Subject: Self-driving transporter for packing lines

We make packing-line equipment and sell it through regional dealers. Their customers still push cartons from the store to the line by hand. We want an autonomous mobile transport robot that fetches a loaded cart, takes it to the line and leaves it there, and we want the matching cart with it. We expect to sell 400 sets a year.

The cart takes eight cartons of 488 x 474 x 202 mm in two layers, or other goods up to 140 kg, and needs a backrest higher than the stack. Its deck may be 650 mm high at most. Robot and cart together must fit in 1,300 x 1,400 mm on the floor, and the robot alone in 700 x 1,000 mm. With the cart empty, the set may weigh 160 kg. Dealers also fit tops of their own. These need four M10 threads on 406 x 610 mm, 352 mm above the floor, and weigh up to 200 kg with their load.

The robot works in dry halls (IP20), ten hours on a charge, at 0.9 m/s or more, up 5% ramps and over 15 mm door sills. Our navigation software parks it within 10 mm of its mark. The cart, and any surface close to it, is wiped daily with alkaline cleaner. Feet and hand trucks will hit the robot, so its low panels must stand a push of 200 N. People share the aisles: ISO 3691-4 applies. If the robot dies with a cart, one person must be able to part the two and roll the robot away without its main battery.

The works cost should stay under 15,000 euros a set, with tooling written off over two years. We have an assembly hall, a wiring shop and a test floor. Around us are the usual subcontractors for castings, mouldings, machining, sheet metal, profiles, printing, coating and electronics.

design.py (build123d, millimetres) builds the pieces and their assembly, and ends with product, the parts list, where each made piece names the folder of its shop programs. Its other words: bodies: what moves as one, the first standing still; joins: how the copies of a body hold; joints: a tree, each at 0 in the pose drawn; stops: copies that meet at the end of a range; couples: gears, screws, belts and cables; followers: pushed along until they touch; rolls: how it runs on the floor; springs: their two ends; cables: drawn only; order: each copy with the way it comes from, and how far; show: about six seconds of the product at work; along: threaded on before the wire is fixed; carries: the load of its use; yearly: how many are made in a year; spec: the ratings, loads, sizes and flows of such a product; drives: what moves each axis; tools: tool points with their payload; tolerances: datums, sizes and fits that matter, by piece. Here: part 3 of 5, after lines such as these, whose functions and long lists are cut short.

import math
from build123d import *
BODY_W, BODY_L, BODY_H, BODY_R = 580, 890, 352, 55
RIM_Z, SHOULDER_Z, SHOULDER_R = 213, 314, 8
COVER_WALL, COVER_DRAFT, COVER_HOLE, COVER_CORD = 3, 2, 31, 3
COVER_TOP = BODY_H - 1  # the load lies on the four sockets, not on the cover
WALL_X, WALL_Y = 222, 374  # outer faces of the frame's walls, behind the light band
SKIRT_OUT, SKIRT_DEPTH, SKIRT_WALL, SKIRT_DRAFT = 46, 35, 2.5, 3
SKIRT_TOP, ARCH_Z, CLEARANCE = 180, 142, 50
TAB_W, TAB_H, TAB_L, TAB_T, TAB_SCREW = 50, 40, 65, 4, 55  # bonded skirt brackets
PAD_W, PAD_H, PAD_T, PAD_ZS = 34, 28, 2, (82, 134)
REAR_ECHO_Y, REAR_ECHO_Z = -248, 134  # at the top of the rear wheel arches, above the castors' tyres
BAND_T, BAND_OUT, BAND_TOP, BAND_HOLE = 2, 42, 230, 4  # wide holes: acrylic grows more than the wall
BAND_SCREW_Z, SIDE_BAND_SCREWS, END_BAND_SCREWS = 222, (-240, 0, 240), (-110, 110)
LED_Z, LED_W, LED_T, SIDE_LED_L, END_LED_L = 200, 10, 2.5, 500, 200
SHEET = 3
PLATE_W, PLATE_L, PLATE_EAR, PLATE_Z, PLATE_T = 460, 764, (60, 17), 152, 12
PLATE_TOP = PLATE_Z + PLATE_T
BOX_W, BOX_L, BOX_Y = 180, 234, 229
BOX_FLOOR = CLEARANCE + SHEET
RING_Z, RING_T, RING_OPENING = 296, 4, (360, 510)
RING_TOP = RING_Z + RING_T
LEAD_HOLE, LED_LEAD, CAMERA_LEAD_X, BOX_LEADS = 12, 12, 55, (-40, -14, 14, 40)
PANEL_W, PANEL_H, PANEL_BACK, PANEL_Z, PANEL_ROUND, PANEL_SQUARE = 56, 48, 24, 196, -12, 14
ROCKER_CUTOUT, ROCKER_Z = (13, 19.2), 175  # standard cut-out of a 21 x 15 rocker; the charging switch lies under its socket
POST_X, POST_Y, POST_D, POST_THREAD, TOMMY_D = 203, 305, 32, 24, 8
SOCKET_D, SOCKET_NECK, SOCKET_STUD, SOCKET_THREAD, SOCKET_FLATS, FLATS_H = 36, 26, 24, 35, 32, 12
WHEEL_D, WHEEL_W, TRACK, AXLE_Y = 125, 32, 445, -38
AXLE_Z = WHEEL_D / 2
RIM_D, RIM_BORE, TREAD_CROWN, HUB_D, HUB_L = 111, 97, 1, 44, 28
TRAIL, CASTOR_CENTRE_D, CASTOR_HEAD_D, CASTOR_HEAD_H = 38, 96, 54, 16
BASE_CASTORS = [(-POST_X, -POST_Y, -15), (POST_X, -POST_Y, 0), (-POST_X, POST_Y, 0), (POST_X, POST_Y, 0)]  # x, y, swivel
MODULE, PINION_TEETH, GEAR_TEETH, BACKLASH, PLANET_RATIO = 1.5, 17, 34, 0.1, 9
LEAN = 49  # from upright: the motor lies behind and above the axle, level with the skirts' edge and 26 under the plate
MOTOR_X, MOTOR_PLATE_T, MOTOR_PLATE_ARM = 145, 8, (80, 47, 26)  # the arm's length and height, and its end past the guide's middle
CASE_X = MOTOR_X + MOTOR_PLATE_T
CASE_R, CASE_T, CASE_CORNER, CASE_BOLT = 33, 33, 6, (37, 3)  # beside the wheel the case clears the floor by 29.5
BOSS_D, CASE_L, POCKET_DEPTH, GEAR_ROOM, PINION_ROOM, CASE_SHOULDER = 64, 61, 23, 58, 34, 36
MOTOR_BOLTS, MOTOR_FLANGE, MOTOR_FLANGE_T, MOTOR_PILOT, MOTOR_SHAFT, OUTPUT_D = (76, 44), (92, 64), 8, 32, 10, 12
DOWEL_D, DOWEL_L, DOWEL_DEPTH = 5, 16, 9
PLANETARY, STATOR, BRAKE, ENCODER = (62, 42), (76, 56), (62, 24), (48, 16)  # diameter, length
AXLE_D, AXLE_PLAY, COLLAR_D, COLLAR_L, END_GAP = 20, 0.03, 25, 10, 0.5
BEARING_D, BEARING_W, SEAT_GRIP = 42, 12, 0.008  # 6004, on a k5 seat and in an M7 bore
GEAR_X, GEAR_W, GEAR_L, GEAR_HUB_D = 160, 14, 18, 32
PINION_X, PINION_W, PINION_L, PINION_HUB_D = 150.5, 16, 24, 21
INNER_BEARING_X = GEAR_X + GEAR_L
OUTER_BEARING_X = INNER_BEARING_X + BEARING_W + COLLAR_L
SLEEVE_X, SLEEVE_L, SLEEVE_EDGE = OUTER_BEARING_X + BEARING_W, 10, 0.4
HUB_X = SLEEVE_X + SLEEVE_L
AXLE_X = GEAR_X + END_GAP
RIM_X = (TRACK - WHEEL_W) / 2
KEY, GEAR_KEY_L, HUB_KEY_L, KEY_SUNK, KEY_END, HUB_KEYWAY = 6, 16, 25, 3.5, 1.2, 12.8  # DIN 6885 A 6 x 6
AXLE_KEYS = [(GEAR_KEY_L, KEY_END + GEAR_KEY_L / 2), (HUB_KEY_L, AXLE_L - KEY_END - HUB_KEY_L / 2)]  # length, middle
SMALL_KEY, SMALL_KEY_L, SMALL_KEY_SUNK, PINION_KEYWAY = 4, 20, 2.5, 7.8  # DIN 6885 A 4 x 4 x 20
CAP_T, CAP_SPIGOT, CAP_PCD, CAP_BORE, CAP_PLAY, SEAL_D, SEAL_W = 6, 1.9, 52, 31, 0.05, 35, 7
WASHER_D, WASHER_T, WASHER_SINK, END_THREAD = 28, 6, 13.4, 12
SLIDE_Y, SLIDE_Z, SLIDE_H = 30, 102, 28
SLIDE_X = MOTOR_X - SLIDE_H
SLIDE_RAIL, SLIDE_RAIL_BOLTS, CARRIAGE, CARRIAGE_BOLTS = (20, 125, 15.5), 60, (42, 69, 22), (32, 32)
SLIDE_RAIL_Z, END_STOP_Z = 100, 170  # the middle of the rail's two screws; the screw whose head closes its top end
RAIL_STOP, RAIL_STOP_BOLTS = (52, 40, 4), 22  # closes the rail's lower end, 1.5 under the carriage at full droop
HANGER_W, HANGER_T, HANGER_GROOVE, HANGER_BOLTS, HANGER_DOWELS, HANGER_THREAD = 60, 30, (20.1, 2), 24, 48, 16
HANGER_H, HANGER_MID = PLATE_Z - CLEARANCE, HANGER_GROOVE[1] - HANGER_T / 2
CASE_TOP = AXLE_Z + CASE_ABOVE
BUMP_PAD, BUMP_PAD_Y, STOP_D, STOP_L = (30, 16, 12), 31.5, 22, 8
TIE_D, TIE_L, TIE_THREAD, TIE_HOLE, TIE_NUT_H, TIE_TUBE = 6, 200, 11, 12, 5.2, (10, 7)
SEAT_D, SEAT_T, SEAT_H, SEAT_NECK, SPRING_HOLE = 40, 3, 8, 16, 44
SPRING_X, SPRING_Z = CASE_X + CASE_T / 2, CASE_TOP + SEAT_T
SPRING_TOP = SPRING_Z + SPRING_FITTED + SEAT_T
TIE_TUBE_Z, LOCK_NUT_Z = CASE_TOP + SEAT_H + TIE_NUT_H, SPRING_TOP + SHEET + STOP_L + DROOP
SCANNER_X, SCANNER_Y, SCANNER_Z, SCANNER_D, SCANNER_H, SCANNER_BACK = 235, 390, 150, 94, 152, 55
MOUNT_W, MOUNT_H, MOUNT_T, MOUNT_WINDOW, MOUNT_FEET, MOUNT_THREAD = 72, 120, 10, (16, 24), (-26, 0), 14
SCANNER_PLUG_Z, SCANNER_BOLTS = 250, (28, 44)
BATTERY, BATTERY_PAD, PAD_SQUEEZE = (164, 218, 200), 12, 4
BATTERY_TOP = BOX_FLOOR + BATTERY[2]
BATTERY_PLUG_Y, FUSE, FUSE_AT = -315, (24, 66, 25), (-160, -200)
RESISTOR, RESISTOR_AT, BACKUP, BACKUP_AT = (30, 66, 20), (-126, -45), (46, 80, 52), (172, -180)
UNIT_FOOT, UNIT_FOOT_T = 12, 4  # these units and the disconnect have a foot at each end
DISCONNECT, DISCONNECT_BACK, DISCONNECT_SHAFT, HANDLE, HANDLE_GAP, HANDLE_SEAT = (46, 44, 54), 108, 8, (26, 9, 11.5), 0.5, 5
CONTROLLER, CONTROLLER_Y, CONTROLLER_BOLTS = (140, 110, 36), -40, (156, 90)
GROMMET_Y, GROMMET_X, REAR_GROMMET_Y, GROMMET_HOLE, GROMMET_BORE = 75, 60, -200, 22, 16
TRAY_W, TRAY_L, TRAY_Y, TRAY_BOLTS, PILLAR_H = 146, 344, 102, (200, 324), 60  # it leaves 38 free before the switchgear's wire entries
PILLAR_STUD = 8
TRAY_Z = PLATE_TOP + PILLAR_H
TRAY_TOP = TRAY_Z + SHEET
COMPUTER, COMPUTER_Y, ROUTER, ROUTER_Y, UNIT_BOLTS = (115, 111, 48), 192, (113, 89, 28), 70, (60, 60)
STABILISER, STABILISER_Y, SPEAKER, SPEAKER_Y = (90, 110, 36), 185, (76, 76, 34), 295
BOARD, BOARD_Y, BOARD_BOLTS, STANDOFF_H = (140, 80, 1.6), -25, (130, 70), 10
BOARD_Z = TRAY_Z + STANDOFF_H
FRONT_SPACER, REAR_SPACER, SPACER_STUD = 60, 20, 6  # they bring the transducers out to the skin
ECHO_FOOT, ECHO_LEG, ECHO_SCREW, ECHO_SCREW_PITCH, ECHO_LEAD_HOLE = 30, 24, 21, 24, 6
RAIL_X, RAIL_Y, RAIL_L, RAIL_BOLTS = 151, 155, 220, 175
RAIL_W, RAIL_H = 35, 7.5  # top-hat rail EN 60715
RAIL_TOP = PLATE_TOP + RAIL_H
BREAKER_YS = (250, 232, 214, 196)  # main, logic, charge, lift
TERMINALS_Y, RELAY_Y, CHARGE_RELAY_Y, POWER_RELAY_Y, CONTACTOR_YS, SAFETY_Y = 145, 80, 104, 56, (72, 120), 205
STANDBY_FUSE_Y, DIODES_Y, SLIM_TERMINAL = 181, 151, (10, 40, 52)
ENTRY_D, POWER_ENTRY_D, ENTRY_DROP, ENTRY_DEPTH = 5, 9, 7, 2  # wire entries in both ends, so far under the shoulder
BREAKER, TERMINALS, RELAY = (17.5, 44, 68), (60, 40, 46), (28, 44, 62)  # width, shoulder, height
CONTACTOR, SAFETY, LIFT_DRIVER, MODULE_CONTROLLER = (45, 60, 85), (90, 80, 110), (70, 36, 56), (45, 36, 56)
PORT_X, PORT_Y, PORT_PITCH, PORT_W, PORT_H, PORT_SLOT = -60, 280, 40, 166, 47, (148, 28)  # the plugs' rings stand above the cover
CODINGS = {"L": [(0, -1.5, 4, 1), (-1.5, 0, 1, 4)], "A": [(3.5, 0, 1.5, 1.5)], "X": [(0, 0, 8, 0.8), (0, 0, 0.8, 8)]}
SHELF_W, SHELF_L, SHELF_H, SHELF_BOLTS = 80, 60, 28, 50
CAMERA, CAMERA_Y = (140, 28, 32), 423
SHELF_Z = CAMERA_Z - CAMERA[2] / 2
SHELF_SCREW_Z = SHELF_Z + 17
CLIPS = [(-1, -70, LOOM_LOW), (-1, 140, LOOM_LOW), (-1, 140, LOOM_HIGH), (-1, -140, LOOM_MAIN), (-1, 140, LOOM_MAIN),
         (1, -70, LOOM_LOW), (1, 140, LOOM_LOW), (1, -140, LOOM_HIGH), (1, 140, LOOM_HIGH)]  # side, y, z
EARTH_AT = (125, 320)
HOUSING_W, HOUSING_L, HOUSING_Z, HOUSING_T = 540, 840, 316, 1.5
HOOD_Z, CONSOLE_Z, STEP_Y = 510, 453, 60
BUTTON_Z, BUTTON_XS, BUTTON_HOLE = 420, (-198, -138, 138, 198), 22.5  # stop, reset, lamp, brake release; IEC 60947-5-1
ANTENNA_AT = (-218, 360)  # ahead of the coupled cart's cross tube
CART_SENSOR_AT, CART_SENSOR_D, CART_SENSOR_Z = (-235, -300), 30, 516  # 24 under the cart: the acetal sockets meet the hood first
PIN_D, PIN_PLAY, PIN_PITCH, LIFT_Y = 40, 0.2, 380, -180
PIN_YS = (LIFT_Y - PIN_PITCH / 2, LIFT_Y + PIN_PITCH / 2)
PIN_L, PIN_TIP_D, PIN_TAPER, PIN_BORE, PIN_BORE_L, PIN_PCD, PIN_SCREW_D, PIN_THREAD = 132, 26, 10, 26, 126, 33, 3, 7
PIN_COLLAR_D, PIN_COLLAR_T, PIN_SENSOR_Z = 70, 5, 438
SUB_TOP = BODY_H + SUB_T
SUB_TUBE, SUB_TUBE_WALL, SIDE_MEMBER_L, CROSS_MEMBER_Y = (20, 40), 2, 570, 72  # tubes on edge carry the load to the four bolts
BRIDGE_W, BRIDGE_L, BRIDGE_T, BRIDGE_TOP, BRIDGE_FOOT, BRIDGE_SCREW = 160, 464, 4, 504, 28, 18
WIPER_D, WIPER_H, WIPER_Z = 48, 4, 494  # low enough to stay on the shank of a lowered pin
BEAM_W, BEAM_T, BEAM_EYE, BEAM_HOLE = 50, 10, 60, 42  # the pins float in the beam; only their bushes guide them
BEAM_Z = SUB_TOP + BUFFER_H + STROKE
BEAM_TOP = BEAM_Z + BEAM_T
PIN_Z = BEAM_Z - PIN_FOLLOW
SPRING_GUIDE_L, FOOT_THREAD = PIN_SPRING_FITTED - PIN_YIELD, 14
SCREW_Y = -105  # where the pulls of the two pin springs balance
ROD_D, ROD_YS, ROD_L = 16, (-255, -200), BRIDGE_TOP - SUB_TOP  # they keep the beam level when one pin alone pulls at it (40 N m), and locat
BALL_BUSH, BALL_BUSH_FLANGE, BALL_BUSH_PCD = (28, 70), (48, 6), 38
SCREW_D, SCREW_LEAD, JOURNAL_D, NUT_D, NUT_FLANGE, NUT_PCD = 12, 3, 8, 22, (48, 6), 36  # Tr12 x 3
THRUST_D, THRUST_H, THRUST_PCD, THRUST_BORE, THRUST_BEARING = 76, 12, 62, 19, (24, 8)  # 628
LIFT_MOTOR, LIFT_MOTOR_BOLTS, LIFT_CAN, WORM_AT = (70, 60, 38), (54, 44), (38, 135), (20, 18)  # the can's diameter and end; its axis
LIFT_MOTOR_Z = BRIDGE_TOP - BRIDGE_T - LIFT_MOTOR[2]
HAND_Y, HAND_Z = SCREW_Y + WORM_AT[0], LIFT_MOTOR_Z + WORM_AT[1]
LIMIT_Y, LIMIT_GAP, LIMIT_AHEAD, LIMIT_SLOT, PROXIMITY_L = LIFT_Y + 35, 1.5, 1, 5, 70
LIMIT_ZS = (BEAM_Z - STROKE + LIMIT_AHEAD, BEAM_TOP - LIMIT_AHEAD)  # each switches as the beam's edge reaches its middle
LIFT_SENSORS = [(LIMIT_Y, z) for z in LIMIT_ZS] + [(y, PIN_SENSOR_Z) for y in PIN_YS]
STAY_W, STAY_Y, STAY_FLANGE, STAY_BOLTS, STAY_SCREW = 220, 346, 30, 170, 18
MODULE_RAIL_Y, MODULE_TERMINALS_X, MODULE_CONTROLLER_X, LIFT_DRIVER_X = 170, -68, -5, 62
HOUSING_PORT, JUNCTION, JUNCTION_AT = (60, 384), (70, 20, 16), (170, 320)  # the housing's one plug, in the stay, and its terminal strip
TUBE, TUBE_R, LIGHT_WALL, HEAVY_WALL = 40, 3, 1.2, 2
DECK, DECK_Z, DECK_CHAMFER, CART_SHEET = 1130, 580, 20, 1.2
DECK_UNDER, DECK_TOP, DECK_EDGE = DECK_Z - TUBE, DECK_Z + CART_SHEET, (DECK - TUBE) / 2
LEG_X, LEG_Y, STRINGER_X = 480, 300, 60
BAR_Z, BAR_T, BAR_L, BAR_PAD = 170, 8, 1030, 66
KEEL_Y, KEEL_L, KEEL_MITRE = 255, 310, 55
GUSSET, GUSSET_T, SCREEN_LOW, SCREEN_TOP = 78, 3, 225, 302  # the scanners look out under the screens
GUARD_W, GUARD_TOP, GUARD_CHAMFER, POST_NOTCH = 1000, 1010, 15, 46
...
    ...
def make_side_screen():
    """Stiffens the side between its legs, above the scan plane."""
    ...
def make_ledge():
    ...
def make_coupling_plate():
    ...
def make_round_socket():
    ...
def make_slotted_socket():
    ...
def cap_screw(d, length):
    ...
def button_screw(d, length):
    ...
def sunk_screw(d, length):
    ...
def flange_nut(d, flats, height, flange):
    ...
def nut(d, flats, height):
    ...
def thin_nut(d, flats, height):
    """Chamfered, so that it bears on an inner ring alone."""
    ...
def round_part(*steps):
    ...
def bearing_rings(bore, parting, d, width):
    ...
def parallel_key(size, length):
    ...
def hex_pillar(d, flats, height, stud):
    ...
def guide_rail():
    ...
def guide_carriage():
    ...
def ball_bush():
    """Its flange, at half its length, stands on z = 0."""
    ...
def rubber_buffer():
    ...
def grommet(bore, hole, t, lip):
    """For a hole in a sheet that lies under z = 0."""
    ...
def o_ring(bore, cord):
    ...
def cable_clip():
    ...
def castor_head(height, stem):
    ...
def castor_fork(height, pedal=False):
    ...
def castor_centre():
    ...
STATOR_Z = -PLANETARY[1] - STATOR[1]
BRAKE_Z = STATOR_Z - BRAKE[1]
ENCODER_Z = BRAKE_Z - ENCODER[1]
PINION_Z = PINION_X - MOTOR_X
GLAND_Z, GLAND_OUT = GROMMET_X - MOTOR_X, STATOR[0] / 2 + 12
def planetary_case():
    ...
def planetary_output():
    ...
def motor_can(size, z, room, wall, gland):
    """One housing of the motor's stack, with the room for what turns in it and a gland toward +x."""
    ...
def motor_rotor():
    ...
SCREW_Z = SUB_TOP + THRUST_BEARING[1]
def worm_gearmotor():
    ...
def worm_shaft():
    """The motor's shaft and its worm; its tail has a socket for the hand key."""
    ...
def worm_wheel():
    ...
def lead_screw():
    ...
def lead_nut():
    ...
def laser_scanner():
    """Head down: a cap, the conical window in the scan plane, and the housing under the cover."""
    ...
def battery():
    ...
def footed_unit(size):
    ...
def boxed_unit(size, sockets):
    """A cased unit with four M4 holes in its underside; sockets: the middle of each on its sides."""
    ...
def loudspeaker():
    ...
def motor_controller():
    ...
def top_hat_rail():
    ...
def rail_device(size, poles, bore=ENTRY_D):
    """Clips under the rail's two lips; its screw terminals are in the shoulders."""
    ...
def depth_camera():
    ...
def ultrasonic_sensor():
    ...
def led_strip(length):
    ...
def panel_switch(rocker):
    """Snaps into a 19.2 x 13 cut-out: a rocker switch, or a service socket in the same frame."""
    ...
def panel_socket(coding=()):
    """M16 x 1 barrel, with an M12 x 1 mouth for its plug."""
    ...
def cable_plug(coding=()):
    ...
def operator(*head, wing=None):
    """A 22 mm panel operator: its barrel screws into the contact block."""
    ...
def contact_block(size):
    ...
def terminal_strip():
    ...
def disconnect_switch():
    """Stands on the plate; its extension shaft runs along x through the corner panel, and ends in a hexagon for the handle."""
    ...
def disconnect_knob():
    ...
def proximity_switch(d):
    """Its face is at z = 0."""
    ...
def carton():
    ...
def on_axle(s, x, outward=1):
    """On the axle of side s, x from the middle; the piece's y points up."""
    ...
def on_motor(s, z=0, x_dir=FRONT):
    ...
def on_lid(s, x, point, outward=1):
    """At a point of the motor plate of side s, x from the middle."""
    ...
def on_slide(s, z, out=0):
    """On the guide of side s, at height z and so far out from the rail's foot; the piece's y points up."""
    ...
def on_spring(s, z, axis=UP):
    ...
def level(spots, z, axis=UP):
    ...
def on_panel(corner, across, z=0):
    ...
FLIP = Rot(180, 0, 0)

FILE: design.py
SKIRTS = [wall * Pos(0, 0, SKIRT_OUT - SKIRT_DEPTH) for wall in WALLS]
PADS = [WALLS[3] * Pos(0, z, SKIRT_OUT) for z in PAD_ZS]
MOUNTS = [p * at(-SCANNER_BACK - MOUNT_T, 0, PLATE_TOP, RIGHT) for p in SCANNERS]
SCANNER_SEATS = [p * Pos(*q) * FLIP for p in MOUNTS for q in grid(SCANNER_BOLTS, 0, SCANNER_PLUG_Z - PLATE_TOP)]
ON_HANDLE = on_panel(CORNERS[0], PANEL_SQUARE, HANDLE_GAP)
ON_ROCKER = CORNERS[0] * at(-PANEL_BACK, PANEL_ROUND, ROCKER_Z, RIGHT, UP)
RAIL_STOPS = [at(s * (SLIDE_X + HANGER_MID), SLIDE_Y, CLEARANCE, DOWN, (s, 0, 0)) for s in SIDES]
IN_MESH = tuple(Vector(DOWN).rotate(Axis.X, LEAN * (1 + GEAR_TEETH / PINION_TEETH)))  # the way that the pinions' keys point

ON_STAY = at(HOUSING_PORT[0], STAY_Y + SHEET / 2, HOUSING_PORT[1], FRONT)
BUTTONS = [at(x, HOUSING_L / 2, BUTTON_Z, FRONT) for x in BUTTON_XS]
BASE_SWIVELS = [Pos(x, y) * Rot(0, 0, turn) for x, y, turn in BASE_CASTORS]
CART_SWIVELS = [Pos(x, y) * Rot(0, 0, turn) for x, y, turn in CART_CASTORS]
IN_FORK = at(0, -TRAIL, AXLE_Z, RIGHT)
LEGS = grid((2 * LEG_X, 2 * LEG_Y))
CARTONS = grid((CARTON[0] + CARTON_GAP, CARTON[1] + CARTON_GAP), 0, TUBE - DECK / 2 + CARTON[1] + CARTON_GAP)
PORT_Z = RING_TOP + PORT_H

if __name__ == "__main__":
    side_wall, post, socket, rail_stop = make_side_wall(), make_post(), make_module_socket(), make_rail_stop()
    side_skirt, skirt_bracket, charging_pad = make_side_skirt(), make_skirt_bracket(), make_charging_pad()
    side_diffuser, end_diffuser, scanner_bracket = make_side_diffuser(), make_end_diffuser(), make_scanner_bracket()
    hanger, motor_plate, stop_sleeve, sensor_bracket = make_hanger(), make_motor_plate(), make_stop_sleeve(), make_sensor_bracket()
    tie_tube, bearing_cap, axle, seal_sleeve = make_tie_tube(), make_bearing_cap(), make_axle(), make_seal_sleeve()
    wheel_gear, pinion, end_washer, wheel_hub, tread = make_wheel_gear(), make_pinion(), make_end_washer(), make_wheel_hub(), make_tread()
    spring, spring_seat, spring_cap, spring_bridge = make_spring(), make_spring_seat(), make_spring_cap(), make_spring_bridge()
    pin_collar, spring_guide, side_member = make_pin_collar(), make_spring_guide(), make_side_member()
    coupling_pin, guide_bush, bearing_spacer = make_coupling_pin(), make_guide_bush(), make_bearing_spacer()
    deck_tube, cross_tube, stringer, leg, keel = make_deck_tube(), make_cross_tube(), make_stringer(), make_leg(), make_keel()
    deck_corner, guard_post, guard_corner = make_deck_corner(), make_guard_post(), make_guard_corner()
    castor_bar, gusset, side_screen = make_castor_bar(), make_gusset(), make_side_screen()

    m3x6, m4x10, m5x6, m5x8 = button_screw(3, 6), button_screw(4, 10), button_screw(5, 6), button_screw(5, 8)
    m5x10, m5x12, m5x16, m10x20 = button_screw(5, 10), button_screw(5, 12), button_screw(5, 16), button_screw(10, 20)
    cap3x10, cap4x12, cap5x14, cap5x20, cap6x30 = cap_screw(3, 10), cap_screw(4, 12), cap_screw(5, 14), cap_screw(5, 20), cap_screw(6, 30)
    cap6x14, cap6x20, cap6x35, cap8x25, cap10x40 = cap_screw(6, 14), cap_screw(6, 20), cap_screw(6, 35), cap_screw(8, 25), cap_screw(10, 40)
    sunk4x12, sunk4x16, sunk5x12, sunk5x16, sunk6x16 = sunk_screw(4, 12), sunk_screw(4, 16), sunk_screw(5, 12), sunk_screw(5, 16), sunk_screw(6, 16)
    nut5, nut6, nut12, nut16, nut30 = nut(5, 8, 4.7), nut(TIE_D, 10, TIE_NUT_H), nut(12, 18, 6), nut(16, 19, 4), nut(CART_SENSOR_D, 36, 5)
    tie_rod, stop_nut = round_part((0, -TIE_L), (TIE_D, -TIE_L), (TIE_D, 0), (0, 0)), flange_nut(TIE_D, 10, 8, 18)
    bump_pad = Box(*BUMP_PAD, align=ON_BASE)
    slide_rail, carriage, beam_bush = guide_rail(), guide_carriage(), ball_bush()
    lift_rod = round_part((5, 0), (ROD_D, 0), (ROD_D, ROD_L - 1), (ROD_D - 2, ROD_L), (0, ROD_L), (0, FOOT_THREAD), (5, FOOT_THREAD))
    front_spacer, rear_spacer = (hex_pillar(3, 5.5, height, SPACER_STUD) for height in (FRONT_SPACER, REAR_SPACER))
    clinch = round_part((5, -0.9), (CLINCH_HOLE, -0.9), (CLINCH_HOLE, 0), (8.7, 0), (8.7, 2), (5, 2))
    standoff, stud = plain_tube(STANDOFF_HOLE, 3, STANDOFF_H), round_part((0, 0), (5, 0), (5, 15.4), (3.8, 16), (0, 16))
    dowel = round_part((0, 0), (4, 0), (DOWEL_D, 0.5), (DOWEL_D, DOWEL_L - 0.5), (4, DOWEL_L), (0, DOWEL_L))
    gear_key, hub_key, small_key = parallel_key(KEY, GEAR_KEY_L), parallel_key(KEY, HUB_KEY_L), parallel_key(SMALL_KEY, SMALL_KEY_L)
    inner_ring, outer_ring = bearing_rings(AXLE_D, 27, BEARING_D, BEARING_W)
    small_inner, small_outer = bearing_rings(JOURNAL_D, 14, *THRUST_BEARING)
    lip_seal = round_part((COLLAR_D + 1, 0), (SEAL_D + 0.2, 0), (SEAL_D + 0.2, SEAL_W), (COLLAR_D + 2, SEAL_W), (COLLAR_D - 1, 2))
    wiper = round_part((PIN_D + 1, 0), (WIPER_D, 0), (WIPER_D, WIPER_H), (PIN_D - 1.2, WIPER_H))
    planetary, carrier, rotor = planetary_case(), planetary_output(), motor_rotor()
    stator = motor_can(STATOR, STATOR_Z, 41, 7, (14, GLAND_OUT, GLAND_Z))
    brake = motor_can(BRAKE, BRAKE_Z, 46, 9, (8, BRAKE[0] / 2 + 6, BRAKE_Z + BRAKE[1] / 2))
    encoder = motor_can(ENCODER, ENCODER_Z, 34, 4, (8, ENCODER[0] / 2 + 6, ENCODER_Z + ENCODER[1] / 2))
    base_head, base_fork, cart_head, cart_fork = castor_head(PLATE_Z, 30), castor_fork(PLATE_Z), castor_head(BAR_Z, 0), castor_fork(BAR_Z, True)
    centre, castor_tyre = castor_centre(), tyre(CASTOR_CENTRE_D, 9)
    scanner, echo, rail, buffer = laser_scanner(), ultrasonic_sensor(), top_hat_rail(), rubber_buffer()
    bushing, small_bushing = grommet(GROMMET_BORE, GROMMET_HOLE, PLATE_T, 2), grommet(LEAD_HOLE - 2, LEAD_HOLE, SHEET, 1)
    lead_bushing = grommet(ECHO_LEAD_HOLE - 2, ECHO_LEAD_HOLE, SHEET, 1)
    breaker, contactor, terminals = rail_device(BREAKER, 1, POWER_ENTRY_D), rail_device(CONTACTOR, 4, POWER_ENTRY_D), rail_device(TERMINALS, 8)
    side_leds, end_leds, port, limit_switch, box = led_strip(SIDE_LED_L), led_strip(END_LED_L), panel_socket(), proximity_switch(12), carton()
    pillar, contacts, wide_washer, washer = hex_pillar(5, 10, PILLAR_H, PILLAR_STUD), contact_block((30, 40, 38)), plain_tube(16, 4.3, 1), plain_tube(20, 10.5, 2)
    small_washer, lug, cover_ring, clip = plain_tube(10, 5.3, 1), plain_tube(9, 5.3, 0.8), o_ring(SOCKET_NECK, COVER_CORD), cable_clip()

    assembly = Compound(children=[
        Pos(0, 0, PLATE_Z) * make_chassis_plate(),  # Chassis plate-1
        Pos(0, -BOX_Y, CLEARANCE) * make_battery_box(),  # Battery box-1
        Pos(0, BOX_Y, CLEARANCE) * make_front_box(),  # Front box-1
        *[p * side_wall for p in WALLS[:2]],  # Side wall
        WALLS[2] * make_rear_wall(),  # Rear wall-1
        WALLS[3] * make_front_wall(),  # Front wall-1
        CORNERS[0] * at(-PANEL_BACK, 0, PLATE_TOP, RIGHT) * make_charging_panel(),  # Charging panel-1
        CORNERS[1] * at(-PANEL_BACK, 0, PLATE_TOP, RIGHT) * make_corner_panel(),  # Corner panel-1
        *[p * clinch for p in level(RING_SCREWS, RING_Z - SHEET, DOWN)],  # Wall nut
        *[p * post for p in level(POSTS, PLATE_TOP)],  # Post
        Pos(0, 0, RING_Z) * make_top_frame(),  # Top frame-1
        *[p * m5x12 for p in level(RING_SCREWS, RING_TOP)],  # Frame screw
        *[p * socket for p in level(POSTS, RING_TOP)],  # Module socket
        *[p * bushing for p in level(GROMMETS, PLATE_TOP)],  # Grommet
        *[p * small_bushing for p in WALL_LEADS],  # Wall grommet
        *[at(s * (WALL_X - SHEET), y, z, (-s, 0, 0)) * clip for s, y, z in CLIPS],  # Cable clip
        Pos(*EARTH_AT, PLATE_TOP) * m5x8,  # Earth screw-1

        *[p * base_head for p in BASE_SWIVELS],  # Castor head
        *[p * base_fork for p in BASE_SWIVELS],  # Castor fork
        *[p * IN_FORK * centre for p in BASE_SWIVELS],  # Castor wheel
        *[p * IN_FORK * castor_tyre for p in BASE_SWIVELS],  # Castor tyre

        *[on_slide(s, PLATE_Z) * hanger for s in SIDES],  # Hanger
        *[p * dowel for p in level(HANGER_PINS, PLATE_Z - DOWEL_L / 2)],  # Hanger dowel
        *[p * cap8x25 for p in level(HANGER_SCREWS, PLATE_TOP)],  # Hanger screw
        *[on_slide(s, SLIDE_RAIL_Z) * slide_rail for s in SIDES],  # Guide rail
        *[on_slide(s, SLIDE_RAIL_Z, HANGER_MID - HANGER_T / 2) * Pos(*p) * FLIP * cap6x35 for s in SIDES for p in ring(SLIDE_RAIL_BOLTS, 2, 90)],  # Guide screw
        *[on_slide(s, SLIDE_Z) * carriage for s in SIDES],  # Guide carriage
        *[p * rail_stop for p in RAIL_STOPS],  # Rail stop
        *[p * Pos(*q, RAIL_STOP[2]) * sunk4x12 for p in RAIL_STOPS for q in ring(RAIL_STOP_BOLTS, 2, 90)],  # Rail stop screw
        *[on_slide(s, END_STOP_Z, SLIDE_RAIL[2]) * cap4x12 for s in SIDES],  # Rail end screw
        *[on_slide(s, SLIDE_Z, SLIDE_H + MOTOR_PLATE_T) * Pos(*p) * cap5x14 for s in SIDES for p in grid(CARRIAGE_BOLTS)],  # Carriage screw
        *[at(s * (MOTOR_X + CASE_X) / 2 - MOTOR_PLATE_T / 2, AXLE_Y, AXLE_Z, RIGHT) * motor_plate for s in SIDES],  # Motor plate
        on_axle(-1, CASE_X) * make_left_gear_case(),  # Left gear case-1
        on_axle(1, CASE_X) * make_gear_case(),  # Gear case-1
        *[on_lid(s, MOTOR_X, CASE_BOLT, -1) * cap6x20 for s in SIDES],  # Case screw
        *[on_lid(s, CASE_X + DOWEL_DEPTH - DOWEL_L, p) * dowel for s in SIDES for p in CASE_DOWELS],  # Dowel
        *[on_axle(s, x) * outer_ring for s in SIDES for x in (INNER_BEARING_X, OUTER_BEARING_X)],  # Axle bearing outer ring
        *[on_axle(s, x) * inner_ring for s in SIDES for x in (INNER_BEARING_X, OUTER_BEARING_X)],  # Axle bearing inner ring
        *[on_axle(s, INNER_BEARING_X + BEARING_W) * bearing_spacer for s in SIDES],  # Bearing spacer
        *[on_axle(s, CASE_X + CASE_L) * bearing_cap for s in SIDES],  # Bearing cap
        *[on_axle(s, CASE_X + CASE_L + CAP_T - SEAL_W) * lip_seal for s in SIDES],  # Lip seal
        *[on_axle(s, CASE_X + CASE_L + CAP_T) * Pos(*p) * sunk4x16 for s in SIDES for p in ring(CAP_PCD, 4)],  # Cap screw
        *[on_axle(s, AXLE_X) * axle for s in SIDES],  # Axle
        *[on_axle(s, AXLE_X + AXLE_KEYS[0][1]) * Pos(AXLE_D / 2 - KEY_SUNK, 0) * gear_key for s in SIDES],  # Axle key
        *[on_axle(s, AXLE_X + AXLE_KEYS[1][1]) * Pos(AXLE_D / 2 - KEY_SUNK, 0) * hub_key for s in SIDES],  # Hub key
        *[on_axle(s, GEAR_X) * wheel_gear for s in SIDES],  # Wheel gear
        *[on_axle(s, SLEEVE_X) * seal_sleeve for s in SIDES],  # Seal sleeve
        *[on_axle(s, RIM_X) * wheel_hub for s in SIDES],  # Wheel hub
        *[on_axle(s, TRACK / 2) * tread for s in SIDES],  # Tread
        *[p * end_washer for s in SIDES for p in (on_axle(s, GEAR_X, -1), on_axle(s, HUB_X + HUB_L))],  # End washer
        *[p * Pos(0, 0, WASHER_T) * sunk6x16 for s in SIDES for p in (on_axle(s, GEAR_X, -1), on_axle(s, HUB_X + HUB_L))],  # End screw
        *[on_motor(s) * planetary for s in SIDES],  # Planetary case
        *[on_motor(s, 0, IN_MESH) * carrier for s in SIDES],  # Planetary output
        *[on_motor(s) * stator for s in SIDES],  # Motor stator
        *[on_motor(s) * rotor for s in SIDES],  # Motor rotor
        *[on_motor(s) * brake for s in SIDES],  # Motor brake
        *[on_motor(s) * encoder for s in SIDES],  # Motor encoder
        *[on_motor(s, PINION_Z, IN_MESH) * pinion for s in SIDES],  # Pinion
        *[on_motor(s, PINION_Z + PINION_L / 2, IN_MESH) * Pos(OUTPUT_D / 2 - SMALL_KEY_SUNK, 0) * small_key for s in SIDES],  # Pinion key
        *[on_motor(s, PINION_Z + PINION_L) * wide_washer for s in SIDES],  # Pinion washer
        *[on_motor(s, PINION_Z + PINION_L + 1) * m4x10 for s in SIDES],  # Pinion screw
        *[on_lid(s, MOTOR_X - MOTOR_FLANGE_T, p, -1) * cap6x30 for s in SIDES for p in LONG_BOLTS],  # Motor screw
        *[on_lid(s, MOTOR_X - MOTOR_FLANGE_T, SHORT_BOLT, -1) * cap6x14 for s in SIDES],  # Short motor screw
        *[at(s * SPRING_X, AXLE_Y + j * BUMP_PAD_Y, CASE_TOP) * bump_pad for s in SIDES for j in SIDES],  # Bump pad
        *[on_spring(s, CASE_TOP - TIE_THREAD + TIE_L) * tie_rod for s in SIDES],  # Tie rod
        *[on_spring(s, CASE_TOP) * spring_seat for s in SIDES],  # Spring seat
        *[on_spring(s, CASE_TOP + SEAT_H) * nut6 for s in SIDES],  # Seat nut
        *[on_spring(s, TIE_TUBE_Z) * tie_tube for s in SIDES],  # Tie tube
        *[on_spring(s, SPRING_Z) * spring for s in SIDES],  # Spring
        *[on_spring(s, SPRING_TOP, DOWN) * spring_cap for s in SIDES],  # Spring cap
        *[at(s * SPRING_X, AXLE_Y, PLATE_TOP, UP, FRONT) * spring_bridge for s in SIDES],  # Spring bridge
        *[on_spring(s, SPRING_TOP + SHEET) * stop_sleeve for s in SIDES],  # Stop sleeve
        *[on_spring(s, LOCK_NUT_Z) * stop_nut for s in SIDES],  # Lock nut
        *[p * m5x12 for p in level(SPRING_SCREWS, PLATE_TOP + SHEET)],  # Spring bridge screw

        Pos(0, -BOX_Y, BOX_FLOOR) * battery(),  # Battery-1
        Pos(0, -BOX_Y, BATTERY_TOP - PAD_SQUEEZE) * make_battery_pad(),  # Battery pad-1
        Pos(0, -BOX_Y, PLATE_TOP) * make_battery_strap(),  # Battery strap-1
        *[p * m5x12 for p in level(STRAP_SCREWS, PLATE_TOP + SHEET)],  # Strap screw
        Pos(*FUSE_AT, PLATE_TOP) * footed_unit(FUSE),  # Battery fuse-1
        DISCONNECT_PLACE * disconnect_switch(),  # Disconnect switch-1
        Pos(*RESISTOR_AT, PLATE_TOP) * footed_unit(RESISTOR),  # Brake resistor-1
        Pos(*BACKUP_AT, PLATE_TOP) * footed_unit(BACKUP),  # Release battery-1
        *[p * cap4x12 for p in level(UNIT_FOOT_SCREWS, PLATE_TOP + UNIT_FOOT_T)],  # Foot screw
        ON_HANDLE * disconnect_knob(),  # Disconnect knob-1
        ON_HANDLE * Pos(0, 0, HANDLE_SEAT + 2) * m3x6,  # Knob screw-1
        Pos(0, CONTROLLER_Y, PLATE_TOP) * motor_controller(),  # Motor controller-1
        *[p * cap4x12 for p in level(grid(CONTROLLER_BOLTS, 0, CONTROLLER_Y), PLATE_TOP + 4)],  # Controller screw
        *[Pos(s * RAIL_X, RAIL_Y, PLATE_TOP) * rail for s in SIDES],  # Rail
        *[p * m5x10 for p in level(RAIL_SCREWS, PLATE_TOP + 1)],  # Rail screw
        Pos(-RAIL_X, BREAKER_YS[0], RAIL_TOP) * breaker,  # Main breaker-1
        *[Pos(-RAIL_X, y, RAIL_TOP) * breaker for y in BREAKER_YS[1::2]],  # Breaker
        Pos(-RAIL_X, BREAKER_YS[2], RAIL_TOP) * breaker,  # Charge breaker-1
        Pos(-RAIL_X, TERMINALS_Y, RAIL_TOP) * terminals,  # Terminal block-1
        Pos(-RAIL_X, RELAY_Y, RAIL_TOP) * rail_device(RELAY, 3),  # Brake relay-1
        Pos(-RAIL_X, CHARGE_RELAY_Y, RAIL_TOP) * rail_device(BREAKER, 2),  # Charge relay-1
        Pos(-RAIL_X, POWER_RELAY_Y, RAIL_TOP) * rail_device(BREAKER, 2),  # Power relay-1
        Pos(-RAIL_X, STANDBY_FUSE_Y, RAIL_TOP) * rail_device(SLIM_TERMINAL, 1),  # Standby fuse-1
        Pos(RAIL_X, DIODES_Y, RAIL_TOP) * rail_device(SLIM_TERMINAL, 1),  # Diode terminal-1
        *[Pos(RAIL_X, y, RAIL_TOP) * contactor for y in CONTACTOR_YS],  # Contactor
        Pos(RAIL_X, SAFETY_Y, RAIL_TOP) * rail_device(SAFETY, 12),  # Safety controller-1
        Pos(0, STABILISER_Y, BOX_FLOOR) * boxed_unit(STABILISER, [(-25, 42, STABILISER[2]), (-25, -35, STABILISER[2])]),  # Stabiliser-1
        Pos(0, SPEAKER_Y, BOX_FLOOR) * loudspeaker(),  # Loudspeaker-1
        *[p * m4x10 for y in (STABILISER_Y, SPEAKER_Y) for p in level(grid(UNIT_BOLTS, 0, y), CLEARANCE, DOWN)],  # Box screw
        *[p * pillar for p in level(PILLARS, PLATE_TOP)],  # Pillar
        Pos(0, 0, TRAY_Z) * make_tray(),  # Tray-1
        *[p * m5x12 for p in level(PILLARS, TRAY_TOP)],  # Tray screw
        Pos(0, COMPUTER_Y, TRAY_TOP) * boxed_unit(COMPUTER, [(x, y, 23) for x, y in grid((COMPUTER[0], 50))]),  # Computer-1
        Pos(0, ROUTER_Y, TRAY_TOP) * boxed_unit(ROUTER, [(x, y, 13) for x, y in grid((ROUTER[0], 50))]),  # Router-1
        *[p * m4x10 for y in (COMPUTER_Y, ROUTER_Y) for p in level(grid(UNIT_BOLTS, 0, y), TRAY_Z, DOWN)],  # Unit screw
        *[p * standoff for p in level(BOARD_SCREWS, TRAY_Z)],  # Standoff
        Pos(0, BOARD_Y, BOARD_Z) * make_interface_board(),  # Interface board-1
        *[p * m3x6 for p in level(BOARD_SCREWS, BOARD_Z + BOARD[2])],  # Board screw
        *[p * scanner_bracket for p in MOUNTS],  # Scanner bracket
        *[p * cap5x20 for p in level(MOUNT_SCREWS, PLATE_Z, DOWN)],  # Scanner bracket screw
        *[p * dowel for p in level(MOUNT_DOWELS, PLATE_TOP - DOWEL_L / 2)],  # Scanner dowel
        *[p * Pos(0, 0, SCANNER_Z) * scanner for p in SCANNERS],  # Laser scanner
        *[p * small_washer for p in SCANNER_SEATS],  # Scanner washer
        *[p * Pos(0, 0, 1) * cap5x20 for p in SCANNER_SEATS],  # Scanner screw
        *[at(s * PLATE_W / 2, REAR_ECHO_Y, PLATE_Z, (s, 0, 0), (0, s, 0)) * sensor_bracket for s in SIDES],  # Sensor bracket
        *[p * m5x12 for p in level(ECHO_SCREWS, PLATE_Z - SHEET, DOWN)],  # Sensor bracket screw
        *[p * Pos(0, 0, -REAR_SPACER) * lead_bushing for p in REAR_ECHOES],  # Sensor grommet
        *[p * Pos(0, 0, -FRONT_SPACER) * front_spacer for p in FRONT_ECHO_FEET],  # Front spacer
        *[p * Pos(0, 0, -REAR_SPACER) * rear_spacer for p in REAR_ECHO_FEET],  # Rear spacer
        *[p * echo for p in FRONT_ECHOES + REAR_ECHOES],  # Ultrasonic sensor
        *[p * Pos(0, 0, 3) * m3x6 for p in FRONT_ECHO_FEET + REAR_ECHO_FEET],  # Sensor screw
        Pos(0, WALL_Y, SHELF_Z) * make_camera_shelf(),  # Camera shelf-1
        *[at(s * SHELF_BOLTS / 2, WALL_Y - SHEET, SHELF_SCREW_Z, BACK) * clinch for s in SIDES],  # Shelf nut
        *[at(s * SHELF_BOLTS / 2, WALL_Y + SHEET, SHELF_SCREW_Z, FRONT) * m5x10 for s in SIDES],  # Shelf screw
        Pos(0, CAMERA_Y, SHELF_Z) * depth_camera(),  # Depth camera-1
        *[at(s * SHELF_BOLTS / 2, CAMERA_Y, SHELF_Z - SHEET, DOWN) * m4x10 for s in SIDES],  # Camera screw
        on_panel(CORNERS[0], PANEL_ROUND) * port,  # Charging socket-1
        on_panel(CORNERS[1], PANEL_ROUND) * round_part((0, -18), (16, -18), (16, 0), (19, 0), (18, 3), (14, 3), (14, 18), (0, 18)),  # Power button-1
        *[on_panel(p, PANEL_ROUND, -SHEET) * FLIP * nut16 for p in CORNERS],  # Panel nut
        ON_ROCKER * panel_switch(True),  # Charging switch-1
        on_panel(CORNERS[1], PANEL_SQUARE) * panel_switch(False),  # Service socket-1
        Pos(PORT_X, PORT_Y, RING_TOP) * make_port_bracket(),  # Port bracket-1

        *[p * clinch for p in level(PORT_SCREWS, RING_Z, DOWN)],  # Port bracket nut
        *[p * m5x12 for p in level(PORT_SCREWS, RING_TOP + SHEET)],  # Port bracket screw
        Pos(*PORTS[0], PORT_Z) * panel_socket(CODINGS["L"]),  # Supply socket-1
        Pos(*PORTS[1], PORT_Z) * panel_socket(CODINGS["A"]),  # Safety socket-1
        Pos(*PORTS[2], PORT_Z) * panel_socket(CODINGS["X"]),  # Network socket-1
        Pos(*PORTS[3], PORT_Z) * port,  # Aerial socket-1
        *[p * nut16 for p in level(PORTS, PORT_Z - SHEET, DOWN)],  # Connector nut

        *[p * side_skirt for p in SKIRTS[:2]],  # Side skirt
        SKIRTS[2] * make_rear_skirt(),  # Rear skirt-1
        SKIRTS[3] * make_front_skirt(),  # Front skirt-1
        *[p * skirt_bracket for p in TABS],  # Skirt bracket
        *[p * m5x12 for p in level(TAB_SCREWS, PLATE_Z - TAB_T, DOWN)],  # Skirt screw
        *[p * charging_pad for p in PADS],  # Charging pad
        *[p * Pos(0, 0, PAD_T) * FLIP * stud for p in PADS],  # Pad stud
        *[p * Pos(0, 0, -SKIRT_WALL) * FLIP * nut5 for p in PADS],  # Pad nut
        *[p * Pos(0, 0, -SKIRT_WALL - 4.7) * FLIP * lug for p in PADS],  # Ring lug
        *[p * Pos(0, 0, -SKIRT_WALL - 5.5) * FLIP * nut5 for p in PADS],  # Lug nut
        *[p * Pos(0, LED_Z) * side_leds for p in WALLS[:2]],  # Side LED strip
        *[p * Pos(0, LED_Z) * end_leds for p in WALLS[2:]],  # End LED strip
        *[p * side_diffuser for p in WALLS[:2]],  # Side diffuser
        *[p * end_diffuser for p in WALLS[2:]],  # End diffuser
        *[p * Pos(0, BAND_SCREW_Z, BAND_T) * m3x6 for p in along_walls(SIDE_BAND_SCREWS, END_BAND_SCREWS)],  # Diffuser screw
        CORNERS[0] * make_charging_cover(),  # Charging cover-1
        CORNERS[1] * make_button_cover(),  # Button cover-1
        Pos(0, 0, RIM_Z) * make_top_cover(),  # Top cover-1
        *[p * cover_ring for p in level(POSTS, COVER_TOP - COVER_WALL / 2)],  # Cover ring

        Pos(0, 0, BODY_H) * make_subframe(),  # Subframe-1
        *[at(s * POST_X, 0, SUB_TOP + SUB_TUBE[1] / 2, UP, FRONT) * side_member for s in SIDES],  # Side member
        Pos(0, CROSS_MEMBER_Y, SUB_TOP + SUB_TUBE[1] / 2) * make_cross_member(),  # Cross member-1
        *[p * washer for p in level(POSTS, SUB_TOP)],  # Module washer
        *[p * cap10x40 for p in level(POSTS, SUB_TOP + 2)],  # Module bolt
        Pos(*PORTS[0], PORT_Z + 3) * cable_plug(CODINGS["L"]),  # Supply plug-1
        Pos(*PORTS[1], PORT_Z + 3) * cable_plug(CODINGS["A"]),  # Safety plug-1
        Pos(*PORTS[2], PORT_Z + 3) * cable_plug(CODINGS["X"]),  # Network plug-1
        Pos(*PORTS[3], PORT_Z + 3) * cable_plug(),  # Aerial plug-1
        *[p * buffer for p in level(BUFFERS, SUB_TOP)],  # Buffer
        Pos(0, SCREW_Y, SUB_TOP) * make_thrust_housing(),  # Thrust housing-1
        *[p * m5x16 for p in level(THRUST_SCREWS, SUB_TOP + THRUST_H)],  # Thrust screw
        Pos(0, SCREW_Y, SUB_TOP) * small_outer,  # Lift bearing outer ring-1
        Pos(0, SCREW_Y, SUB_TOP) * small_inner,  # Lift bearing inner ring-1
        Pos(0, SCREW_Y, SCREW_Z) * lead_screw(),  # Lead screw-1
        at(0, SCREW_Y, SUB_TOP, DOWN) * thin_nut(JOURNAL_D, 13, 4),  # Journal nut-1
        Pos(0, SCREW_Y, BEAM_Z) * lead_nut(),  # Lead nut-1
        *[p * m5x16 for p in level(NUT_SCREWS, BEAM_Z - NUT_FLANGE[1], DOWN)],  # Flange screw
        Pos(0, 0, BEAM_Z) * make_lift_beam(),  # Lift beam-1
        *[Pos(0, y, SUB_TOP) * lift_rod for y in ROD_YS],  # Lift rod
        *[Pos(0, y, BEAM_TOP) * beam_bush for y in ROD_YS],  # Beam bush
        *[p * cap4x12 for p in level(BUSH_SCREWS, BEAM_TOP + BALL_BUSH_FLANGE[1])],  # Bush screw
        *[Pos(0, y, PIN_Z) * coupling_pin for y in PIN_YS],  # Coupling pin
        *[Pos(0, y, PIN_Z - PIN_COLLAR_T) * pin_collar for y in PIN_YS],  # Pin collar
        *[p * cap3x10 for y in PIN_YS for p in level(ring(PIN_PCD, 3, 0, 0, y), PIN_Z - PIN_COLLAR_T, DOWN)],  # Pin screw
        Pos(0, PIN_YS[0], SUB_TOP) * make_pin_spring(),  # Pin spring-1
        Pos(0, PIN_YS[1], SUB_TOP) * make_front_pin_spring(),  # Front pin spring-1
        *[Pos(0, y, SUB_TOP) * spring_guide for y in PIN_YS],  # Spring guide
        *[p * sunk5x16 for p in level(FOOT_SCREWS, BODY_H, DOWN)],  # Rod screw
        Pos(0, LIFT_Y, SUB_TOP) * make_lift_bridge(),  # Lift bridge-1
        *[p * small_washer for p in level(BRIDGE_SCREWS, SUB_TOP + BRIDGE_T)],  # Bridge washer
        *[p * m5x10 for p in level(BRIDGE_SCREWS, SUB_TOP + BRIDGE_T + 1)],  # Bridge screw
        *[p * clinch for p in level(GUIDE_SCREWS, BRIDGE_TOP - BRIDGE_T, DOWN)],  # Bridge nut
        Pos(0, SCREW_Y, LIFT_MOTOR_Z) * worm_gearmotor(),  # Lift motor-1
        Pos(0, SCREW_Y, LIFT_MOTOR_Z) * worm_wheel(),  # Lift motor output-1
        at(0, HAND_Y, HAND_Z, RIGHT) * worm_shaft(),  # Lift motor shaft-1
        *[p * m5x12 for p in level(grid(LIFT_MOTOR_BOLTS, 0, SCREW_Y), BRIDGE_TOP)],  # Lift motor screw
        *[Pos(0, y, BRIDGE_TOP) * guide_bush for y in PIN_YS],  # Guide bush
        *[Pos(0, y, WIPER_Z) * wiper for y in PIN_YS],  # Wiper
        at(-BEAM_W / 2 - LIMIT_GAP, LIMIT_Y, LIMIT_ZS[0], RIGHT) * limit_switch,  # Down sensor-1
        at(-BEAM_W / 2 - LIMIT_GAP, LIMIT_Y, LIMIT_ZS[1], RIGHT) * limit_switch,  # Limit sensor-1
        *[at(-PIN_COLLAR_D / 2 - LIMIT_GAP, y, PIN_SENSOR_Z, RIGHT) * limit_switch for y in PIN_YS],  # Pin sensor
        *[at(x, y, z, way) * nut12 for x, way in ((-BRIDGE_W / 2, LEFT), (BRIDGE_T - BRIDGE_W / 2, RIGHT)) for y, z in LIFT_SENSORS],  # Limit nut
        at(0, MODULE_RAIL_Y, SUB_TOP, UP, FRONT) * rail,  # Rail-3
        *[p * m5x6 for p in level(MODULE_RAIL_SCREWS, SUB_TOP + 1)],  # Module rail screw
        at(MODULE_TERMINALS_X, MODULE_RAIL_Y, SUB_TOP + RAIL_H, UP, FRONT) * terminals,  # Module terminal block-1
        at(LIFT_DRIVER_X, MODULE_RAIL_Y, SUB_TOP + RAIL_H, UP, FRONT) * rail_device(LIFT_DRIVER, 8),  # Lift driver-1
        at(MODULE_CONTROLLER_X, MODULE_RAIL_Y, SUB_TOP + RAIL_H, UP, FRONT) * rail_device(MODULE_CONTROLLER, 6),  # Module controller-1
        Pos(0, STAY_Y, SUB_TOP) * make_hood_stay(),  # Hood stay-1
        *[p * m5x8 for p in level(STAY_FEET, SUB_TOP + SHEET)],  # Stay screw
        *[p * clinch for p in level(STAY_NUTS, CONSOLE_Z - HOUSING_T - SHEET, DOWN)],  # Stay nut
        ON_STAY * port,  # Housing socket-1
        ON_STAY * Pos(0, 0, -SHEET) * FLIP * nut16,  # Connector nut-5
        ON_STAY * Pos(0, 0, 3) * cable_plug(),  # Housing plug-1
        at(*JUNCTION_AT, CONSOLE_Z - HOUSING_T, DOWN) * terminal_strip(),  # Terminal strip-1
        Pos(0, 0, HOUSING_Z) * make_hood(),  # Hood-1
        Pos(0, 0, HOUSING_Z) * make_console(),  # Console-1
        at(-HOUSING_W / 2, 0, HOUSING_Z, RIGHT) * make_left_side(),  # Left side-1
        at(HOUSING_W / 2 - HOUSING_T, 0, HOUSING_Z, RIGHT) * make_right_side(),  # Right side-1
        at(HOUSING_W / 2 - HOUSING_T, HAND_Y, HAND_Z, LEFT) * make_key_tube(),  # Key tube-1
        *[p * m5x16 for p in level(GUIDE_SCREWS, HOOD_Z)],  # Hood screw
        *[p * m5x8 for p in level(STAY_NUTS, CONSOLE_Z)],  # Console screw
        BUTTONS[0] * operator((24, 8), (24, 20), (40, 22), (40, 30), (28, 35), (0, 36)),  # Stop button-1
        BUTTONS[1] * operator((24, 8), (22, 11), (0, 11)),  # Reset button-1
        BUTTONS[2] * operator((26, 12), (16, 16), (0, 17)),  # Pilot lamp-1
        BUTTONS[3] * operator((26, 12), (0, 12), wing=(7, 26, 26)),  # Selector-1
        *[p * Pos(0, 0, -HOUSING_T) * contacts for p in BUTTONS],  # Contact block
        Pos(*ANTENNA_AT, CONSOLE_Z) * round_part((0, -14), (12, -14), (12, 0), (26, 0), (26, 22), (23, 26), (21, 68), (14, 72), (0, 72)),  # Antenna-1
        at(*ANTENNA_AT, CONSOLE_Z - HOUSING_T, DOWN) * nut12,  # Antenna nut-1
        Pos(*CART_SENSOR_AT, CART_SENSOR_Z) * proximity_switch(CART_SENSOR_D),  # Cart sensor-1
        *[at(*CART_SENSOR_AT, z, way) * nut30 for z, way in ((HOOD_Z, UP), (HOOD_Z - HOUSING_T, DOWN))],  # Cart sensor nut

        *[Rot(0, 0, 90 * k) * Pos(DECK_CHAMFER - DECK_EDGE, -DECK_EDGE, DECK_Z - TUBE / 2) * deck_tube for k in range(4)],  # Deck tube
        *[Rot(0, 0, 90 * k) * at(DECK_EDGE - DECK_CHAMFER, -DECK_EDGE, DECK_Z - TUBE / 2, UP, (1, 1, 0)) * deck_corner for k in range(4)],  # Deck corner
        *[Pos(TUBE - DECK / 2, s * LEG_Y, DECK_Z - TUBE / 2) * cross_tube for s in SIDES],  # Cross tube
        *[at(s * STRINGER_X, TUBE / 2 - LEG_Y, DECK_Z - TUBE / 2, UP, FRONT) * stringer for s in SIDES],  # Stringer
        Pos(0, 0, DECK_Z) * make_deck_sheet(),  # Deck sheet-1
        *[at(x, y, BAR_Z + BAR_T, FRONT, UP) * leg for x, y in LEGS],  # Leg
        *[at(s * (LEG_X - TUBE / 2), j * LEG_Y, DECK_UNDER, (0, -s, 0), (-s, 0, 0)) * gusset for j in SIDES for s in SIDES],  # Gusset
        *[Pos(s * LEG_X, 0, BAR_Z) * castor_bar for s in SIDES],  # Castor bar
        *[at(s * LEG_X, j * KEEL_Y - KEEL_L / 2, BAR_Z - TUBE / 2, LEFT, FRONT) * keel for j in SIDES for s in SIDES],  # Keel
        *[at(s * (LEG_X - TUBE / 2), 0, SCREEN_LOW, (-s, 0, 0), (0, -s, 0)) * side_screen for s in SIDES],  # Side screen
        *[at(s * GUARD_X, -DECK_EDGE, DECK_Z, (0, -s, 0), UP) * guard_post for s in SIDES],  # Guard post
        *[at(s * GUARD_X, -DECK_EDGE, GUARD_Z - GUARD_CHAMFER, (0, -s, 0), (-s, 0, 1)) * guard_corner for s in SIDES],  # Guard corner
        at(GUARD_CHAMFER - GUARD_X, -DECK_EDGE, GUARD_Z, FRONT, RIGHT) * make_guard_rail(),  # Guard rail-1
        at(0, -DECK_EDGE, DECK_Z, FRONT, UP) * make_centre_post(),  # Centre post-1
        Pos(0, LEDGE_Y, GUARD_TOP) * make_ledge(),  # Ledge-1
        Pos(0, 0, DECK_UNDER - COUPLING_T) * make_coupling_plate(),  # Coupling plate-1
        Pos(0, PIN_YS[1], DECK_UNDER - COUPLING_T) * make_round_socket(),  # Round socket-1
        Pos(0, PIN_YS[0], DECK_UNDER - COUPLING_T) * make_slotted_socket(),  # Slotted socket-1
        *[p * sunk5x12 for p in level(CUP_SCREWS, DECK_UNDER - COUPLING_T - CUP_FLANGE[1], DOWN)],  # Socket screw
        *[p * cart_head for p in CART_SWIVELS],  # Cart castor head
        *[p * cart_fork for p in CART_SWIVELS],  # Cart castor fork
        *[p * IN_FORK * centre for p in CART_SWIVELS],  # Cart castor wheel
        *[p * IN_FORK * castor_tyre for p in CART_SWIVELS],  # Cart castor tyre
        *[p * Pos(0, 0, BAR_Z + BAR_T) * m10x20 for p in CART_SWIVELS],  # Castor bolt
        *[p * box for layer in range(2) for p in level(CARTONS, DECK_TOP + layer * CARTON[2])],  # Carton
    ])


# ---- The product
def some(name, *numbers):
    return [f"{name}-{n}" for n in numbers]


def every(name, count):
    return some(name, *range(1, count + 1))


def share(name, each, k):
    """The copies that belong to the k-th of several like assemblies."""
    return some(name, *range(each * (k - 1) + 1, each * k + 1))


def nth(k, *names):
    return [f"{name}-{k}" for name in names]


def made(material, finish, *names):
    return {name: {"folder": name.lower().replace(" ", "_"), "material": material, "finish": finish} for name in names}


def standard(size, *names):
    return {name: {"bought": size} for name in names}


def unit(what, finish, grams, *threads, **more):
    return {"bought": what, "finish": finish, "grams": grams, **({"threads": list(threads)} if threads else {}), **more}


def thread(male, d, pitch, z0, z1, x=0, y=0):
    return {"male": male, "d": d, "pitch": pitch, "from": [x, y, z0], "to": [x, y, z1]}


def joined(how, firsts, seconds):
    """Pairs of copies; the shorter list is spread evenly over the longer one."""
    count = max(len(firsts), len(seconds))
    return [[firsts[k * len(firsts) // count], seconds[k * len(seconds) // count], how] for k in range(count)]


def put(copies, way=None, travel=40):
    copies = [copies] if isinstance(copies, str) else copies
    return {"put": copies, "from": list(way), "travel": travel} if way else {"put": copies}


def group(name, way, travel, *steps):
    return [{"group": name, "steps": list(steps)}, put("@" + name, way, travel)]


GEARMOTOR = "brushless motor 24 V 250 W 3000 rpm, planetary gearbox 9:1, spring brake 0.35 N m, dual encoder 1024 lines"
BALL_GUIDE = "linear ball guide size 20, low sealed carriage, rail 125 tapped from below, 160 N m"
LIFT_GEARMOTOR = "DC motor 24 V 60 W with worm gearbox 10:1, hollow shaft, hexagon socket for hand drive"
LEAD_SCREW = "lead screw Tr12x3 with machined ends and bronze flange nut"
BASE_CASTOR = "swivel castor 125 x 32, 100 kg, M12 stem, conductive tread"
CART_CASTOR = "swivel castor 125 x 32, 100 kg, M10 bolt hole, foot brake"
DARK, BLACK, GREY, STAINLESS = "#3b3e46 plastic", "black plastic", "light grey plastic", "stainless steel"
FEET = [thread(False, 4, 0.7, 0, 8, *p) for p in grid(UNIT_BOLTS)]
BARREL = thread(True, 22, 1, 0, -14)
PORT_THREADS = (thread(True, 16, 1, 0, -18), thread(False, 12, 1, 3, -7))
PLUG_THREAD, SENSOR_THREAD = thread(True, 12, 1, 0, -9), thread(True, 12, 1, -1, 6 - PROXIMITY_L)
SHAFT_END = DISCONNECT_BACK - PANEL_BACK + HANDLE_GAP + HANDLE_SEAT

PIECES = {
    **made("aluminium 5052-H32", "black paint", "Chassis plate", "Battery box", "Front box", "Side wall", "Rear wall", "Front wall", "Corner panel",
           "Charging panel"),
    **made("aluminium 5052-H32", "aluminium", "Port bracket", "Camera shelf", "Skirt bracket", "Sensor bracket", "Lift bridge", "Hood stay", "Tray"),
    **made("aluminium 6061-T6", "aluminium", "Bearing cap", "Wheel hub", "Scanner bracket", "Thrust housing"),
    **made("aluminium 6061-T6", "black anodised aluminium", "Gear case", "Left gear case"),
    **made("mild steel S235", "zinc steel", "Top frame", "Battery strap", "Spring bridge", "Subframe", "Side member", "Cross member",
           "Lift beam", "Pin collar", "Rail stop", "Tie tube"),
    **made("structural steel S355", "blackened steel", "Hanger", "Motor plate"),  # black zinc
    **made("free-cutting steel 11SMnPb30", "zinc steel", "Post", "Module socket", "End washer"),
    **made("mild steel S235", "steel", "Bearing spacer"),
    **made("steel C45", "blackened steel", "Axle"),
    **made("case-hardening steel 16MnCr5", "steel", "Wheel gear", "Pinion"),
    **made("stainless steel 303", STAINLESS, "Coupling pin", "Seal sleeve"),
    **made("stainless steel 304", STAINLESS, "Hood", "Console", "Left side", "Right side", "Deck tube", "Deck corner", "Cross tube", "Stringer", "Deck sheet",
           "Leg", "Gusset", "Castor bar", "Keel", "Side screen", "Guard post", "Guard corner", "Guard rail", "Centre post", "Ledge", "Coupling plate", "Key tube"),
    **made("spring steel", "blackened steel", "Spring", "Pin spring", "Front pin spring"),
    **made("brass C260", "nickel", "Charging pad"),
    **made("ABS", DARK, "Top cover", "Side skirt", "Rear skirt", "Front skirt"),  # a static-dissipative grade
    **made("PA12", BLACK, "Charging cover", "Button cover"),
    **made("acrylic", "#5a5cff plastic", "Side diffuser", "End diffuser"),
    **made("acetal (POM)", BLACK, "Spring seat", "Spring cap", "Spring guide", "Guide bush", "Round socket", "Slotted socket"),
    **made("TPU", "#1f7f8c plastic", "Tread"),
    **made("TPU", "black rubber", "Stop sleeve"),
    **made("foam", "black rubber", "Battery pad"),
    **made("FR4", "green", "Interface board"),

    **standard("ISO7380 M3x6", "Board screw", "Sensor screw", "Diffuser screw", "Knob screw"),
    **standard("ISO7380 M4x10", "Box screw", "Unit screw", "Camera screw", "Pinion screw"),
    **standard("ISO7380 M5x6", "Module rail screw"),
    **standard("ISO7380 M5x8", "Earth screw", "Stay screw", "Console screw"),
    **standard("ISO7380 M5x10", "Rail screw", "Shelf screw", "Bridge screw"),
    **standard("ISO7380 M5x12", "Frame screw", "Spring bridge screw", "Strap screw", "Tray screw", "Port bracket screw", "Lift motor screw",
               "Sensor bracket screw", "Skirt screw"),
    **standard("ISO7380 M5x16", "Thrust screw", "Flange screw", "Hood screw"),
    **standard("ISO7380 M10x20", "Castor bolt"),
    **standard("ISO4762 M3x10", "Pin screw"),
    **standard("ISO4762 M4x12", "Controller screw", "Foot screw", "Bush screw", "Rail end screw"),
    **standard("ISO4762 M5x14", "Carriage screw"),
    **standard("ISO4762 M5x20", "Scanner bracket screw", "Scanner screw"),
    **standard("ISO4762 M6x14", "Short motor screw"),
    **standard("ISO4762 M6x20", "Case screw"),
    **standard("ISO4762 M6x30", "Motor screw"),
    **standard("ISO4762 M6x35", "Guide screw"),
    **standard("ISO4762 M8x25", "Hanger screw"),
    **standard("ISO4762 M10x40", "Module bolt"),
    **standard("ISO10642 M4x12", "Rail stop screw"),
    **standard("ISO10642 M4x16", "Cap screw"),
    **standard("ISO10642 M5x12", "Socket screw"),
    **standard("ISO10642 M5x16", "Rod screw"),
    **standard("ISO10642 M6x16", "End screw"),
    **standard("ISO7089 M10", "Module washer"),
    **standard("ISO7089 M5", "Scanner washer", "Bridge washer"),
    **standard("ORING 26x3", "Cover ring"),
    **standard("ISO4035 M8x1", "Journal nut"),
    **standard("ISO4032 M5", "Pad nut", "Lug nut"),
    **standard("ISO4032 M6", "Seat nut"),
    **standard("ROD M6x200", "Tie rod"),
    **standard("ISO4035 M12x1", "Limit nut", "Antenna nut"),
    **standard("ISO2338 5x16", "Dowel", "Hanger dowel", "Scanner dowel"),
    **standard("CLINCH M5", "Wall nut", "Shelf nut", "Port bracket nut", "Bridge nut", "Stay nut"),
    **standard("STANDOFF M3x10", "Standoff"),
    **standard("STUD M5x16", "Pad stud"),
    **standard("BEARING 6004", "Axle bearing outer ring", "Axle bearing inner ring"),
    **standard("BEARING 628", "Lift bearing outer ring", "Lift bearing inner ring"),
    **dict.fromkeys(("Panel nut", "Connector nut"), unit("panel nut M16x1", "nickel", 4, thread(False, 16, 1, 0, 4))),
    "Cart sensor nut": unit("sensor nut M30x1.5", "nickel", 16, thread(False, CART_SENSOR_D, 1.5, 0, 5)),
    "Lock nut": unit("self-locking nut M6 with 18 mm flange", "zinc steel", 5, thread(False, TIE_D, 1, 0, 8)),
    "Axle key": unit("parallel key DIN 6885 A 6x6x16", "steel", 4),
    "Hub key": unit("parallel key DIN 6885 A 6x6x25", "steel", 7),
    "Pinion key": unit("parallel key DIN 6885 A 4x4x20", "steel", 2.5),
    "Pinion washer": unit("wide washer 4.3 x 16 x 1", "zinc steel", 1.5),
    "Bump pad": unit("self-adhesive rubber buffer 30 x 16 x 12, 80 Shore A", "black rubber", 7, material="rubber NR"),
    "Guide rail": unit(BALL_GUIDE, "steel", 260, thread(False, 4, 0.7, SLIDE_RAIL[2], 0, 0, END_STOP_Z - SLIDE_RAIL_Z),
                       *[thread(False, 6, 1, 0, 10, 0, s * SLIDE_RAIL_BOLTS / 2) for s in SIDES]),
    "Guide carriage": unit(BALL_GUIDE, "steel", 240, *[thread(False, 5, 0.8, SLIDE_H, SLIDE_H - 7, *p) for p in grid(CARRIAGE_BOLTS)]),
    "Lift rod": unit("hardened and ground shaft 16 h6 x 147, one end tapped M5", "steel", 225, thread(False, 5, 0.8, 0, FOOT_THREAD)),
    "Beam bush": unit("linear ball bushing 16 x 28 x 70 with centre flange", "steel", 190),
    "Lip seal": unit("radial shaft seal 25 x 35 x 7", "black rubber", 6, material="rubber NBR"),
    "Wiper": unit("rod wiper 40 x 48 x 4", "black rubber", 3, material="rubber NBR"),
    "Grommet": unit("rubber grommet 16 x 22", "black rubber", 3, material="rubber EPDM"),
    "Wall grommet": unit("rubber grommet 10 x 12", "black rubber", 0.5, material="rubber EPDM"),
